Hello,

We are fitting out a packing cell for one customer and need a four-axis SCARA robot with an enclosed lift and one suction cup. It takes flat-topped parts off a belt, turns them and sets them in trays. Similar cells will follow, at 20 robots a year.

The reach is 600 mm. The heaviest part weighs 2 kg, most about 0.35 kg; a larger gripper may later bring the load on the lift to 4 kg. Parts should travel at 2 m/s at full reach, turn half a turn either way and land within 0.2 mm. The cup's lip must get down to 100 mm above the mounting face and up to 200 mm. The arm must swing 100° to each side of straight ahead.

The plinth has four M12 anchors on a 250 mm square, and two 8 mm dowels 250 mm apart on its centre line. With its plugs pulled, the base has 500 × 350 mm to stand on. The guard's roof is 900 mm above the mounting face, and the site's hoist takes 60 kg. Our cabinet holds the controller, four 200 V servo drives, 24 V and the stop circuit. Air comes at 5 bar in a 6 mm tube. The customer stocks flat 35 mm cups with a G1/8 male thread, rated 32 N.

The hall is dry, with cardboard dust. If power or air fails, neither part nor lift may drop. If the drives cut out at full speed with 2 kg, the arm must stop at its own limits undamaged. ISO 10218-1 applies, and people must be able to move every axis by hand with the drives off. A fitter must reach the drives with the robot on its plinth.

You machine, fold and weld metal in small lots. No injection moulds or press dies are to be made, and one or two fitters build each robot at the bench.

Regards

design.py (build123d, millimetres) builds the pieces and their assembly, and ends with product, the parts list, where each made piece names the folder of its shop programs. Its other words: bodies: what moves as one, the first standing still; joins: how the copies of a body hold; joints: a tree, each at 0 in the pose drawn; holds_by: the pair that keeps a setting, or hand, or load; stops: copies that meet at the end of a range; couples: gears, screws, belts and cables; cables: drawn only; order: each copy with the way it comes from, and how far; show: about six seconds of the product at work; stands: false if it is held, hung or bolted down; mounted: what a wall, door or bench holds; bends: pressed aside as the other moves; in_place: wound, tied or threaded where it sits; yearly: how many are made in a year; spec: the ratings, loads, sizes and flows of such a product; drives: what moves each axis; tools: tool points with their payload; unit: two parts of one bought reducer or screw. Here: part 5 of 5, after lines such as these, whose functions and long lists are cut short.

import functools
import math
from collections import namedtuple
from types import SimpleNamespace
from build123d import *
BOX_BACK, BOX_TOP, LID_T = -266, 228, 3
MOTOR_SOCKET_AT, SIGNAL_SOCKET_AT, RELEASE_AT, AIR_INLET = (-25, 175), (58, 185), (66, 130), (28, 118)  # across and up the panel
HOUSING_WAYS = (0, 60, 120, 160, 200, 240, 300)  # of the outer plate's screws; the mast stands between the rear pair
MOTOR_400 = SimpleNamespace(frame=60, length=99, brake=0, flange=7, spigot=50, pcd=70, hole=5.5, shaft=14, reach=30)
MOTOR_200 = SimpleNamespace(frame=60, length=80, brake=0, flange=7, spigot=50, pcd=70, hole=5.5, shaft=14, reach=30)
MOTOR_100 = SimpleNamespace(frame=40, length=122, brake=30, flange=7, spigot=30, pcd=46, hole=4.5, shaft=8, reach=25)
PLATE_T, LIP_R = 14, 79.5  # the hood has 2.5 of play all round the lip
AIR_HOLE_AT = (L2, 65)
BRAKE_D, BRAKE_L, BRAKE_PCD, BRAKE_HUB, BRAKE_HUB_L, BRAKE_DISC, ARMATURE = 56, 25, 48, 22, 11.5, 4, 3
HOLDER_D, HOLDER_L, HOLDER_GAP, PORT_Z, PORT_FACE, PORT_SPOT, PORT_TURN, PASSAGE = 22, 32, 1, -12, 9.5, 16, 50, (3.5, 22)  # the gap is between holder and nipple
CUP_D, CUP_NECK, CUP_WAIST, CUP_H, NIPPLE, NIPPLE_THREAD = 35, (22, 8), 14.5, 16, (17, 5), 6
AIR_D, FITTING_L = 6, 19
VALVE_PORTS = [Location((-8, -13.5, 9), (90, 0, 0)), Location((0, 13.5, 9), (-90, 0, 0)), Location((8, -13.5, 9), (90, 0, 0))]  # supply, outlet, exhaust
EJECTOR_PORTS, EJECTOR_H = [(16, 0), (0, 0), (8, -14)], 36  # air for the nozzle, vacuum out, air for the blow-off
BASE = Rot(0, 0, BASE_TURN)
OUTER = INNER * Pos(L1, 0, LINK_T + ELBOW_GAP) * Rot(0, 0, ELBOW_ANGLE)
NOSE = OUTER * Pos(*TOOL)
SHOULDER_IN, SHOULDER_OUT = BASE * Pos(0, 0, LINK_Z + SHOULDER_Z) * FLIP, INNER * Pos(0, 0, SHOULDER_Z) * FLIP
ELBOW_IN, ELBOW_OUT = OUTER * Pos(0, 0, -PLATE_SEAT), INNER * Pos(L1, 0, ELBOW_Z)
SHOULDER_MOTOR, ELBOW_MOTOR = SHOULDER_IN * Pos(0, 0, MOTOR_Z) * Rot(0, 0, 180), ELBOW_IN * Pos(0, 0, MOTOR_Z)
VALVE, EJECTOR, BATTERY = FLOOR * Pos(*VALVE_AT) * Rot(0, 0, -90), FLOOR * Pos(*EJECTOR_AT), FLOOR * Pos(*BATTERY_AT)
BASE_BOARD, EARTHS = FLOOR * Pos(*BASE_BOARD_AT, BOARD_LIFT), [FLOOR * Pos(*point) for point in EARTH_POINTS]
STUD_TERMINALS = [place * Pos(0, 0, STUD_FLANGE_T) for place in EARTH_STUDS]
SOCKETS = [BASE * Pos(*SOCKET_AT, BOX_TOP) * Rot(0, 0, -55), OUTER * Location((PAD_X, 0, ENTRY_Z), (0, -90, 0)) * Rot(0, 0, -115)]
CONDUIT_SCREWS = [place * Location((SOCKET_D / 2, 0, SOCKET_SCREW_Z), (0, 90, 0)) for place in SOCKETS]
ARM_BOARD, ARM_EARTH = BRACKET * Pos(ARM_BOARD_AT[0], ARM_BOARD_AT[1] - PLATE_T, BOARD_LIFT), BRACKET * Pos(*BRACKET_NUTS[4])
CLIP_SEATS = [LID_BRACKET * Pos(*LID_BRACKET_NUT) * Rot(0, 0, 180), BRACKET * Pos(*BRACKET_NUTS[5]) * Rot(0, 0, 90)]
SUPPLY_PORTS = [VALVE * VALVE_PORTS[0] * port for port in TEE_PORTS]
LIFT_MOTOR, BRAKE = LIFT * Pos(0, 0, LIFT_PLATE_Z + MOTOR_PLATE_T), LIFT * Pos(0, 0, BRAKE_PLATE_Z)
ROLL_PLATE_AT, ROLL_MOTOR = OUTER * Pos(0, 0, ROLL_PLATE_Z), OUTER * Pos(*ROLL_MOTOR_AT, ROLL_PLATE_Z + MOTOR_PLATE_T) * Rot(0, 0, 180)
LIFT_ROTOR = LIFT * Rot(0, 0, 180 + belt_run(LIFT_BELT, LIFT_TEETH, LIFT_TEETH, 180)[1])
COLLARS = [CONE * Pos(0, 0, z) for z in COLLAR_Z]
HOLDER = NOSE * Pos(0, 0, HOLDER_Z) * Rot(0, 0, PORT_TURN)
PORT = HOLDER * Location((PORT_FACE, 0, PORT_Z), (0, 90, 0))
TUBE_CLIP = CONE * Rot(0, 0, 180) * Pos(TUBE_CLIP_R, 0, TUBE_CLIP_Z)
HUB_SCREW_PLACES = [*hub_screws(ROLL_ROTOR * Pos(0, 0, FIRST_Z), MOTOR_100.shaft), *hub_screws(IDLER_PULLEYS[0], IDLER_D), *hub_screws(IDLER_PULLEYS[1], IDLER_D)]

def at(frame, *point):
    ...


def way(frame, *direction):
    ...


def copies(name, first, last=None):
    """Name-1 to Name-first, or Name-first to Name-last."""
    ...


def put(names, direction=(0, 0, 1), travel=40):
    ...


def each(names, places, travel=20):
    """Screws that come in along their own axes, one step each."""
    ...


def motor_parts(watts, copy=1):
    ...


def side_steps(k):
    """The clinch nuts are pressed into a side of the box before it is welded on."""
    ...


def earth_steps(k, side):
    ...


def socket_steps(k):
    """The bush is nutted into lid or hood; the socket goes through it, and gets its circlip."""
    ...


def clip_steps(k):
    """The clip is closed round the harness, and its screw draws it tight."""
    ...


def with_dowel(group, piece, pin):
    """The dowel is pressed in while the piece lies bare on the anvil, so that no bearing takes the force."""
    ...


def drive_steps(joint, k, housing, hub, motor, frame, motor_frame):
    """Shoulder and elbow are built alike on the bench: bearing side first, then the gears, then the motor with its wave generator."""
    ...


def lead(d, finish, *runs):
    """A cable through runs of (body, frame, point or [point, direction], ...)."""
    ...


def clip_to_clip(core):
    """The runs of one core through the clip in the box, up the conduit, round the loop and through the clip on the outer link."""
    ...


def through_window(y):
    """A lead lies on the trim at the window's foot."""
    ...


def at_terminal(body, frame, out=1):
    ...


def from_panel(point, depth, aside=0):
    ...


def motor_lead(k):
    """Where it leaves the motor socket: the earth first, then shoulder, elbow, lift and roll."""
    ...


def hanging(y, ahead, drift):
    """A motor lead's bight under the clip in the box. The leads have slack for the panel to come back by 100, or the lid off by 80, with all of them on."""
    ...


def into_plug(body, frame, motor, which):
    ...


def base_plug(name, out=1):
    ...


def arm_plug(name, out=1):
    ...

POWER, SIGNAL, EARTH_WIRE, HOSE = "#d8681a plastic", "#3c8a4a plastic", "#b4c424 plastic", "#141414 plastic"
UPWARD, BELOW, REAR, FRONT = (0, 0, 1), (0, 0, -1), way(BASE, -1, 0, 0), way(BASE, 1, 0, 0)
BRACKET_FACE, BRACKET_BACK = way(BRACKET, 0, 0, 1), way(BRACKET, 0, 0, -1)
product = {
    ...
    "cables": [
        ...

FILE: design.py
        lead(6, POWER, motor_lead(1), ("base", BASE, [(-195, -52, 182), (1, -0.2, 0)], [(-150, -62, 150), (0, -0.2, -1)], [(-175, -66, 122), (-1, 0, 0)], [(-200, -60, 146), (0, 0.4, 1)], [(-172, -40, 168), (1, 0.5, 0)], [(-138, -8, 122), (0.5, 0.5, -1)]),
             through_window(8), into_plug("base", SHOULDER_MOTOR, MOTOR_400, 0)),
        lead(6, POWER, motor_lead(2), hanging(-28, 48, 16), *clip_to_clip("elbow"), ("outer link", OUTER, [(59, 40, 210), (1, 0, -0.1)], [(78, 38, 182), (-0.2, -0.2, -1)], [(64, 25, 148), (-0.5, -0.4, -1)]), into_plug("outer link", ELBOW_MOTOR, MOTOR_200, 0)),
        lead(6, POWER, motor_lead(3), hanging(-14, 42, 8), *clip_to_clip("lift"), ("outer link", OUTER, [(112, 31, 222), (1, -0.3, -0.1)]), into_plug("outer link", LIFT_MOTOR, MOTOR_200, 0)),
        lead(6, POWER, motor_lead(4), hanging(0, 42, 3), *clip_to_clip("roll"), ("outer link", OUTER, [(100, 30, 238), (1, -0.8, 0.1)], [(150, -52, 200), (0.2, -0.4, -1)]), into_plug("outer link", ROLL_MOTOR, MOTOR_100, 0)),
        lead(8, SIGNAL, base_plug("harness"), ("base", BASE, [(-158, 77, 71), (1, 0.1, 0.4)], [(-109, 40, 85), (0.1, -1, 0.2)], [(-150, -3, 113), (-1, 0, 0.75)]), *clip_to_clip("signal"),
             ("outer link", OUTER, [(71, 12, 200), (0, -1, 0.2)], [(45, -18, 193), (-1, 0, -0.3)], [(21, 8, 178), (0, 1, -0.1)]), arm_plug("harness", -1)),
        lead(3, EARTH_WIRE, motor_lead(0), ("base", BASE, [(-200, -74, 205), (1, -0.1, 0.2)], [(-125, -78, 190), (1, 0, -0.6)], [(-100, -78, 40), (0, 0, -1)]), at_terminal("base", EARTHS[0], -1)),
        lead(3, EARTH_WIRE, at_terminal("base", EARTHS[3]), ("base", BASE, [(-110, -34, 35), (0, 0, 1)], [(-112, -30, 160), (0, 0.1, 1)], [(-124, -6, 186), (-0.7, 1, 0)], [(-162, 11, 142), (-1, -0.1, -0.1)]),
             *clip_to_clip("earth"), ("outer link", OUTER, [(59, 53, 196), (0.2, -0.6, -0.7)], [(49, 45, 186), (-1, -0.2, 0)], [(22, 51, 194), (-1, 0.4, 0.1)]), at_terminal("outer link", ARM_EARTH, -1)),
        lead(3, EARTH_WIRE, at_terminal("base", EARTHS[1]), ("base", BASE, [(-104, -62, 40), (0, 0, 1)], [(-108, -64, 170), (0, 0.1, 1)], [(-135, -40, 205), (-1, 0.3, 0)], [(-190, -50, 212), (-1, -0.2, 0.2)]), at_terminal("base", STUD_TERMINALS[0], -1)),
        lead(3, EARTH_WIRE, at_terminal("base", EARTHS[2]), ("base", BASE, [(-108, -48, 36), (0, 0, 1)], [(-128, -70, 100), (-0.6, -0.5, 1)], [(-185, -80, 110), (-1, 0, -0.2)], [(-246, -58, 70), (-1, 0.4, 0)]), at_terminal("base", STUD_TERMINALS[1], -1)),
        lead(6, SIGNAL, from_panel(SIGNAL_SOCKET_AT, 12, 4), ("base", BASE, [(-200, 72, 196), (1, 0.2, 0)], [(-168, 78, 155), (0, 0, -1)], [(-205, 76, 95), (-1, -0.1, -1)]), base_plug("encoders", -1)),
        lead(6, SIGNAL, from_panel(SIGNAL_SOCKET_AT, 12, -4), ("base", BASE, [(-200, 50, 196), (1, -0.1, 0)], [(-168, 46, 155), (0, 0, -1)], [(-205, 40, 95), (-1, -0.1, -1)]), base_plug("supply", -1)),
        lead(4, "red plastic", from_panel(RELEASE_AT, 33), ("base", BASE, [(-195, 64, 158), (1, 0, 0.5)], [(-150, 62, 150), (0.2, 0, -1)], [(-190, 58, 90), (-1, 0, -0.8)]), base_plug("release", -1)),
        lead(5, SIGNAL, base_plug("shoulder"), ("base", BASE, [(-152, 30, 70), (0.7, -0.8, 0.5)], [(-128, -4, 92), (0.7, -0.6, 0.7)]), through_window(-8), into_plug("base", SHOULDER_MOTOR, MOTOR_400, 1)),
        lead(4, "grey plastic", base_plug("valve"), ("base", BASE, [(-190, 4, 52), (0.3, -1, 0.1)], [(-176, -44, 76), (0.3, -1, 0.2)]), ("base", VALVE, [(47, 0, 45), (0, 0, -1)])),
        lead(4, "grey plastic", base_plug("switch"), ("base", BASE, [(-243, -5, 78), (0, -1, 0.1)]), ("base", EJECTOR, [(-16, 0, EJECTOR_H + 6), (0, 0, -1)])),
        lead(3, "red plastic", base_plug("battery"), ("base", BASE, [(-165, 41, 48), (1, 0.4, 0)]), ("base", BATTERY, [(0, 0, 20), (0, 0, -1)])),
        lead(5, SIGNAL, arm_plug("elbow"), ("outer link", OUTER, [(10, -8, 168), (1, -0.3, -0.3)]), into_plug("outer link", ELBOW_MOTOR, MOTOR_200, 1)),
        lead(5, SIGNAL, arm_plug("lift"), ("outer link", OUTER, [(0, -32, 165), (0.6, -1, 0.3)], [(72, -36, 200), (1, 0.2, 0.4)], [(124, -16, 208), (1, 0.3, 0)]), into_plug("outer link", LIFT_MOTOR, MOTOR_200, 1)),
        lead(5, SIGNAL, arm_plug("roll"), ("outer link", OUTER, [(50, -32, 160), (1, -0.8, 0)], [(128, -39, 210), (1, 0, 0.3)]), into_plug("outer link", ROLL_MOTOR, MOTOR_100, 1)),
        lead(4, "red plastic", arm_plug("brake"), ("outer link", OUTER, [(58, 12, 138), (0.6, -1, -0.4)], [(62, -42, 95), (0, -0.5, -1)], [(72, -62, 62), (1, -0.2, -0.3)], [(98, -62, 58), (1, 0.2, 0)]),
             ("outer link", BRAKE, [(0, -BRAKE_D / 2 - 3, -16), (0, 1, 0)])),
        lead(4, "red plastic", arm_plug("roll brake"), ("outer link", OUTER, [(22, 6, 142), (1, -0.3, 0)], [(66, -2, 174), (1, 0, 0.8)], [(115, 0, 192), (1, 0, 0)], [(163, 0, 194), (1, -0.2, 0)]), into_plug("outer link", ROLL_MOTOR, MOTOR_100, 2)),
        lead(AIR_D, "blue plastic", from_panel(AIR_INLET, 16), ("base", BASE, [(-165, 26, 118), (1, 0, 0)], [(-143, 20, 96), (0, -0.2, -1)], [(-170, 6, 73), (-1, -0.4, 0)]),
             ("base", SUPPLY_PORTS[1], [(0, 0, FITTING_L), (0, 0, -1)])),
        lead(AIR_D, "blue plastic", ("base", SUPPLY_PORTS[0], [(0, 0, FITTING_L), (0, 0, 1)]), ("base", BASE, [(-240, -14, 43), (0, -0.5, 1)], [(-229, -52, 71), (0.4, -1, 0.1)]), ("base", EJECTOR, [(*EJECTOR_PORTS[2], EJECTOR_H), (0, 0, -1)])),
        lead(AIR_D, "blue plastic", ("base", VALVE * VALVE_PORTS[1], [(0, 0, FITTING_L), (0, 0, 1)]), ("base", BASE, [(-114, -18, 46), (0, -0.1, 1)], [(-170, -48, 92), (-1, -0.5, 0)]), ("base", EJECTOR, [(*EJECTOR_PORTS[0], EJECTOR_H), (0, 0, -1)])),

        lead(AIR_D, "#f0a060 plastic", ("base", EJECTOR, [(*EJECTOR_PORTS[1], EJECTOR_H), (0, 0, 1)]), ("base", BASE, [(-196, -50, 100), (1, 0.2, 0.8)], [(-152, -25, 87), (0.1, 1, -0.9)], [(-174, 14, 90), (-0.6, 0.4, 1)], [(-183, 14, 126), (0, -0.3, 1)]),
             *clip_to_clip("tube"), ("outer link", OUTER, [(110, 64, 190), (1, 0.1, -0.4)], [(230, 66, 135), (1, 0, -0.6)], [(*AIR_HOLE_AT, 85), (0, 0, -1)], [(*AIR_HOLE_AT, PLATE_T), (0, 0, -1)], [(*AIR_HOLE_AT, -30), (0, 0, -1)]),
             ("outer link", NOSE, [(-4, 42, -70), (-0.4, -1, -0.25)]), ("outer link", TUBE_CLIP, [(0, -4, 0), (0, 1, 0)], [(0, 4, 0), (0, 1, 0)]),
             ("outer link", NOSE, [(-53, 32, -70), (-0.1, 1, 0.15)], [(-24, 82, -60), (1, 0.5, 0.2)], [(24, 84, -59), (1, -0.3, -0.4)]),
             ("tool swivel", NOSE, [(55, 58, -98), (0, -0.5, -1)]), ("tool swivel", PORT, [(0, 0, FITTING_L), (0, 0, -1)])),
    ],
    # Shoulder and elbow are built on the bench and come out whole; the second roll belt is changed with tool and lower collar off, and the shaft and the screw nut's mount lifted out
    # The intermediate shaft stands on its head while its upper bearing is pressed on by the inner ring; the two are pressed into the cartridge by the outer ring.
    # The lower bearing follows under a sleeve that bears on both rings, with the shaft's head and the cartridge on one stepped anvil: no press force passes through the balls
    # The first stage pulley has no flanges: it goes up its shaft through the belt, which hangs on the motor's pulley
    # The glide rings are stretched over a fitting cone into their grooves, and closed up with a sizing sleeve
    "order": [
        {"put": ["Foot plate-1"]}, put("Pedestal tube-1"), put("Pedestal flange-1"), put("Saddle-1", REAR), put("Saddle top-1", REAR), *side_steps(1), *side_steps(2),
        {"put": ["Window trim-1"], "in_place": "wound"}, put("Shoulder dowel-1"),
        with_dowel("shoulder hub", "Shoulder hub-1", "Shoulder dowel-2"),
        *drive_steps("Shoulder", 1, "Top ring-1", "@shoulder hub", motor_parts(400), SHOULDER_IN, SHOULDER_MOTOR), put("@Shoulder drive", UPWARD, 200), put(copies("Ring screw", 8)),
        put(copies("Stop dowel", 2)), put("Shoulder stop-1"), put(copies("Stop screw", 2)), put("Shoulder pad-1"),
        {"group": "valve", "steps": [{"put": ["Valve body-1", "Valve coil-1"]}, put("Silencer-1", REAR), put(["Air tee-1", *copies("Air tee collar", 2)], REAR), put(["Valve fitting-1", "Valve fitting collar-1"], FRONT)]},
        put("@valve", REAR, 160), *[put(names, UPWARD, BOX_TOP) for names in (
            copies("Valve screw", 2), ["Vacuum ejector-1", "Encoder battery-1"], copies("Floor screw", 4), copies("Board standoff", 4), "Base board-1", copies("Board screw", 4))],
        *[{"put": [name], "path": [[0, 0, 120], list(Vector(REAR) * 200)]} for name in copies("Base earth terminal", 4)], put(copies("Earth lock washer", 5), UPWARD, BOX_TOP), put(copies("Earth screw", 5), UPWARD, BOX_TOP),
        {"group": "lid", "steps": [{"put": ["Lid bracket-1"]}, put("Clip nut-1", way(CLIP_SEATS[0], 0, 0, -1), 10), put("Box lid-1"), *earth_steps(1, BELOW), *socket_steps(1), *clip_steps(1)]},
        {"put": ["@lid"], "path": [[0, 0, 30], list(Vector(REAR) * 250)]}, put(copies("Lid screw", 6)),
        {"group": "panel", "steps": [{"put": ["Connector panel-1"]}, *earth_steps(2, FRONT), put(["Motor socket-1", "Signal socket-1", "Air inlet-1"], REAR), put(["Brake release switch-1", "Brake release button-1"], REAR),
                                     put(copies("Motor socket screw", 4), REAR), put(["Socket nut-1", "Air inlet nut-1", "Brake release nut-1", *copies("Motor socket nut", 4)], FRONT)]},
        put("@panel", REAR, 120), put(copies("Panel screw", 4), REAR),
        {"group": "inner link", "steps": [{"put": ["Inner link-1"]}, put("Lever pivot-1", BELOW), put("Stop lever-1", BELOW), put("Elbow stop-1"), put(copies("Wedge screw", 2), BELOW),
                                          put(copies("Elbow buffer", 2), BELOW), put("Link cover-1", BELOW), put(copies("Cover screw", 6), BELOW)]},
        put("@inner link"), put(copies("Link screw", 8)), put(copies("Screw plug", 8)),
        with_dowel("elbow housing", "Elbow housing-1", "Arm dowel-1"),
        *drive_steps("Elbow", 2, "@elbow housing", "Elbow hub-1", motor_parts(200, 1), ELBOW_IN, ELBOW_MOTOR), put("@Elbow drive"), put(copies("Hub screw", 9, 16), BELOW), put("Elbow cap-1", BELOW), put(copies("Cap screw", 3), BELOW),
        {"group": "outer plate", "steps": [{"put": ["Outer plate-1"]}, put(copies("Arm dowel", 2, 3)), put("Conduit mast-1"), put(copies("Mast screw", 2), BELOW), put(copies("Striker", 2), BELOW), put(copies("Striker screw", 4), BELOW)]},
        put("@outer plate", UPWARD, 140), put(copies("Plate screw", len(HOUSING_WAYS))),
        put(["Spline nut support-1", "Spline nut-1"], UPWARD, 70), put(copies("Support screw", 6)), put("Roll pulley-1"), put(copies("Roll pulley screw", 6)), put(copies("Roll post", 4) + copies("Lift post", 4)),
        {"group": "intermediate shaft", "steps": [{"put": ["Intermediate shaft-1"]}, put(["Ball bearing outer ring-2", "Ball bearing inner ring-2"], BELOW, 90)]},
        {"group": "roll unit", "steps": [
            {"put": ["Bearing cartridge-1"]}, put("@intermediate shaft", UPWARD, 90), put(["Ball bearing outer ring-1", "Ball bearing inner ring-1"], BELOW, 60),
            put("Circlip-1", BELOW, 55), put("Roll motor plate-1", BELOW, 60), put(copies("Cartridge screw", 3)), put(motor_parts(100)),
            put("Roll motor pulley-1", BELOW), *each(copies("Pulley set screw", 2), HUB_SCREW_PLACES, 7), put("Roll nut plate-1", BELOW), put(copies("Roll motor screw", 4), UPWARD, 130),
            {"put": ["First stage belt-1"], "in_place": "wound"}, put("First stage pulley-1", BELOW, 55), *each(copies("Pulley set screw", 3, 4), HUB_SCREW_PLACES[2:], 7),
            put("Second stage pulley-1", BELOW), *each(copies("Pulley set screw", 5, 6), HUB_SCREW_PLACES[4:], 7)]},
        put("@roll unit", UPWARD, 70), {"put": ["Second stage belt-1"], "in_place": "wound"}, put(copies("Post washer", 5, 8)), put(copies("Post screw", 5, 8)),
        put("Screw nut mount-1", UPWARD, 70), put(copies("Mount screw", 4), UPWARD, 70),
        put(["Screw nut support-1", "Screw nut-1", "Screw spline shaft-1"], UPWARD, 190), put(copies("Support screw", 7, 12)), put("Lift pulley-1", UPWARD, 190), put(copies("Pulley screw", 6)),
        put("Thrust washer-1"), put("Buffer-1"), put("Stop collar-1"), put("Collar screw-1", way(COLLARS[0], 1, 0, 0), 10), put("Collar circlip-1"),
        {"group": "lift unit", "steps": [
            {"put": ["Lift motor plate-1"]}, put(motor_parts(200, 2)), put(copies("Lift motor screw", 4), UPWARD, 90), put("Key-3", way(LIFT_ROTOR, 1, 0, 0), 8), put("Lift motor pulley-1", BELOW),
            {"put": ["Lift belt-1"], "in_place": "wound"},
            put(copies("Brake standoff", 3), BELOW), put("Brake plate-1", BELOW), put(copies("Brake plate screw", 3), BELOW), put(["Brake body-1", "Brake armature-1", "Brake disc-1"], BELOW),
            put(copies("Brake screw", 3), BELOW), put("End washer-3", BELOW), put("End screw-3", BELOW)]},
        put("@lift unit", UPWARD, 190), put(copies("Post washer", 4)), put(copies("Post screw", 4)),
        {"group": "bracket", "steps": [
            {"put": ["Cable bracket-1"]}, put(["Clinch nut-11", "Clip nut-2"], BRACKET_BACK), put(copies("Board standoff", 5, 8), BRACKET_FACE), put(copies("Standoff nut", 4), BRACKET_BACK), put("Arm board-1", BRACKET_FACE), put(copies("Board screw", 5, 8), BRACKET_FACE),
            *clip_steps(2), put("Arm earth terminal-1", BRACKET_FACE), put("Arm earth screw-1", BRACKET_FACE)]},
        put("@bracket"), put(copies("Bracket screw", 2)),
        {"group": "cone", "steps": [{"put": ["Cone-1"]}, put("Wiper-1", UPWARD, 60), put("Tube clip-1", way(TUBE_CLIP, 1, 0, 0), 15)]},
        put("@cone", BELOW, 110), put(copies("Cone screw", 3), BELOW), put("Buffer-2", BELOW, 50), put("Stop collar-2", BELOW, 50), put("Collar screw-2", way(COLLARS[1], 1, 0, 0), 15), put("Collar circlip-2", BELOW),
        {"group": "tool", "steps": [
            {"put": ["Tool stud-1"]}, put(copies("Swivel O-ring", 2), UPWARD, 50), put(copies("Glide ring", 2), UPWARD, 50), put("Cup holder-1", UPWARD, 65), put("Circlip-2"), put(["Holder fitting-1", "Holder fitting collar-1"], way(PORT, 0, 0, 1), 15),
            put(["Cup nipple-1", "Suction cup-1"], BELOW)]},
        put("@tool", BELOW), put("Tool screw-1", way(PORT, 0, 0, 1), 15),
        {"group": "hood", "steps": [{"put": ["Hood-1"]}, put("Hood far half-1", way(OUTER, 0, 1, 0)), put(copies("Hood block", 8), BELOW), put("Socket plate-1", way(OUTER, 1, 0, 0), 20), *socket_steps(2)]},
        put("@hood", UPWARD, 270), put(copies("Hood screw", 8), BELOW), *[put(copies(f"Tail {name}", 2), way(OUTER, -1, 0, 0), 25) for name in ("washer", "screw")],
        *each(copies("Harness grommet", 2), SOCKETS, 40), *[step for name in ("washer", "screw") for step in each(copies(f"Conduit {name}", 2), CONDUIT_SCREWS, 10)],
    ],
    "show": [
        {"move": {"lift": -140}, "seconds": 0.7}, {"move": {"lift": 0}, "seconds": 0.7},
        {"move": {"shoulder": -70, "elbow": 60, "roll": 180, "box swivel": -70, "tool swivel": -180}, "seconds": 1.7}, {"move": {"lift": -140}, "seconds": 0.7}, {"move": {"lift": 0}, "seconds": 0.7},
        {"move": {"shoulder": 0, "elbow": 0, "roll": 0, "box swivel": 0, "tool swivel": 0}, "seconds": 1.5},
    ],
    "stands": False,
    "mounted": ["Foot plate-1"],
    "spec": {"grams": 46000,
             "loads": [{"on": "Tool stud-1", "newtons": 40, "way": list(BELOW)}],  # the shaft's greatest payload, 4 kg, with a larger gripper than this cup
             "flows": [{"of": "air", "bar": 0.85, "in": at(HOLDER, 0, 0, -HOLDER_L - NIPPLE[1] - CUP_NECK[1] + 1), "out": at(PORT, 0, 0, FITTING_L - 3), "bore": 2}]},  # from the cup to its tube; the 0.85 bar are a vacuum
}
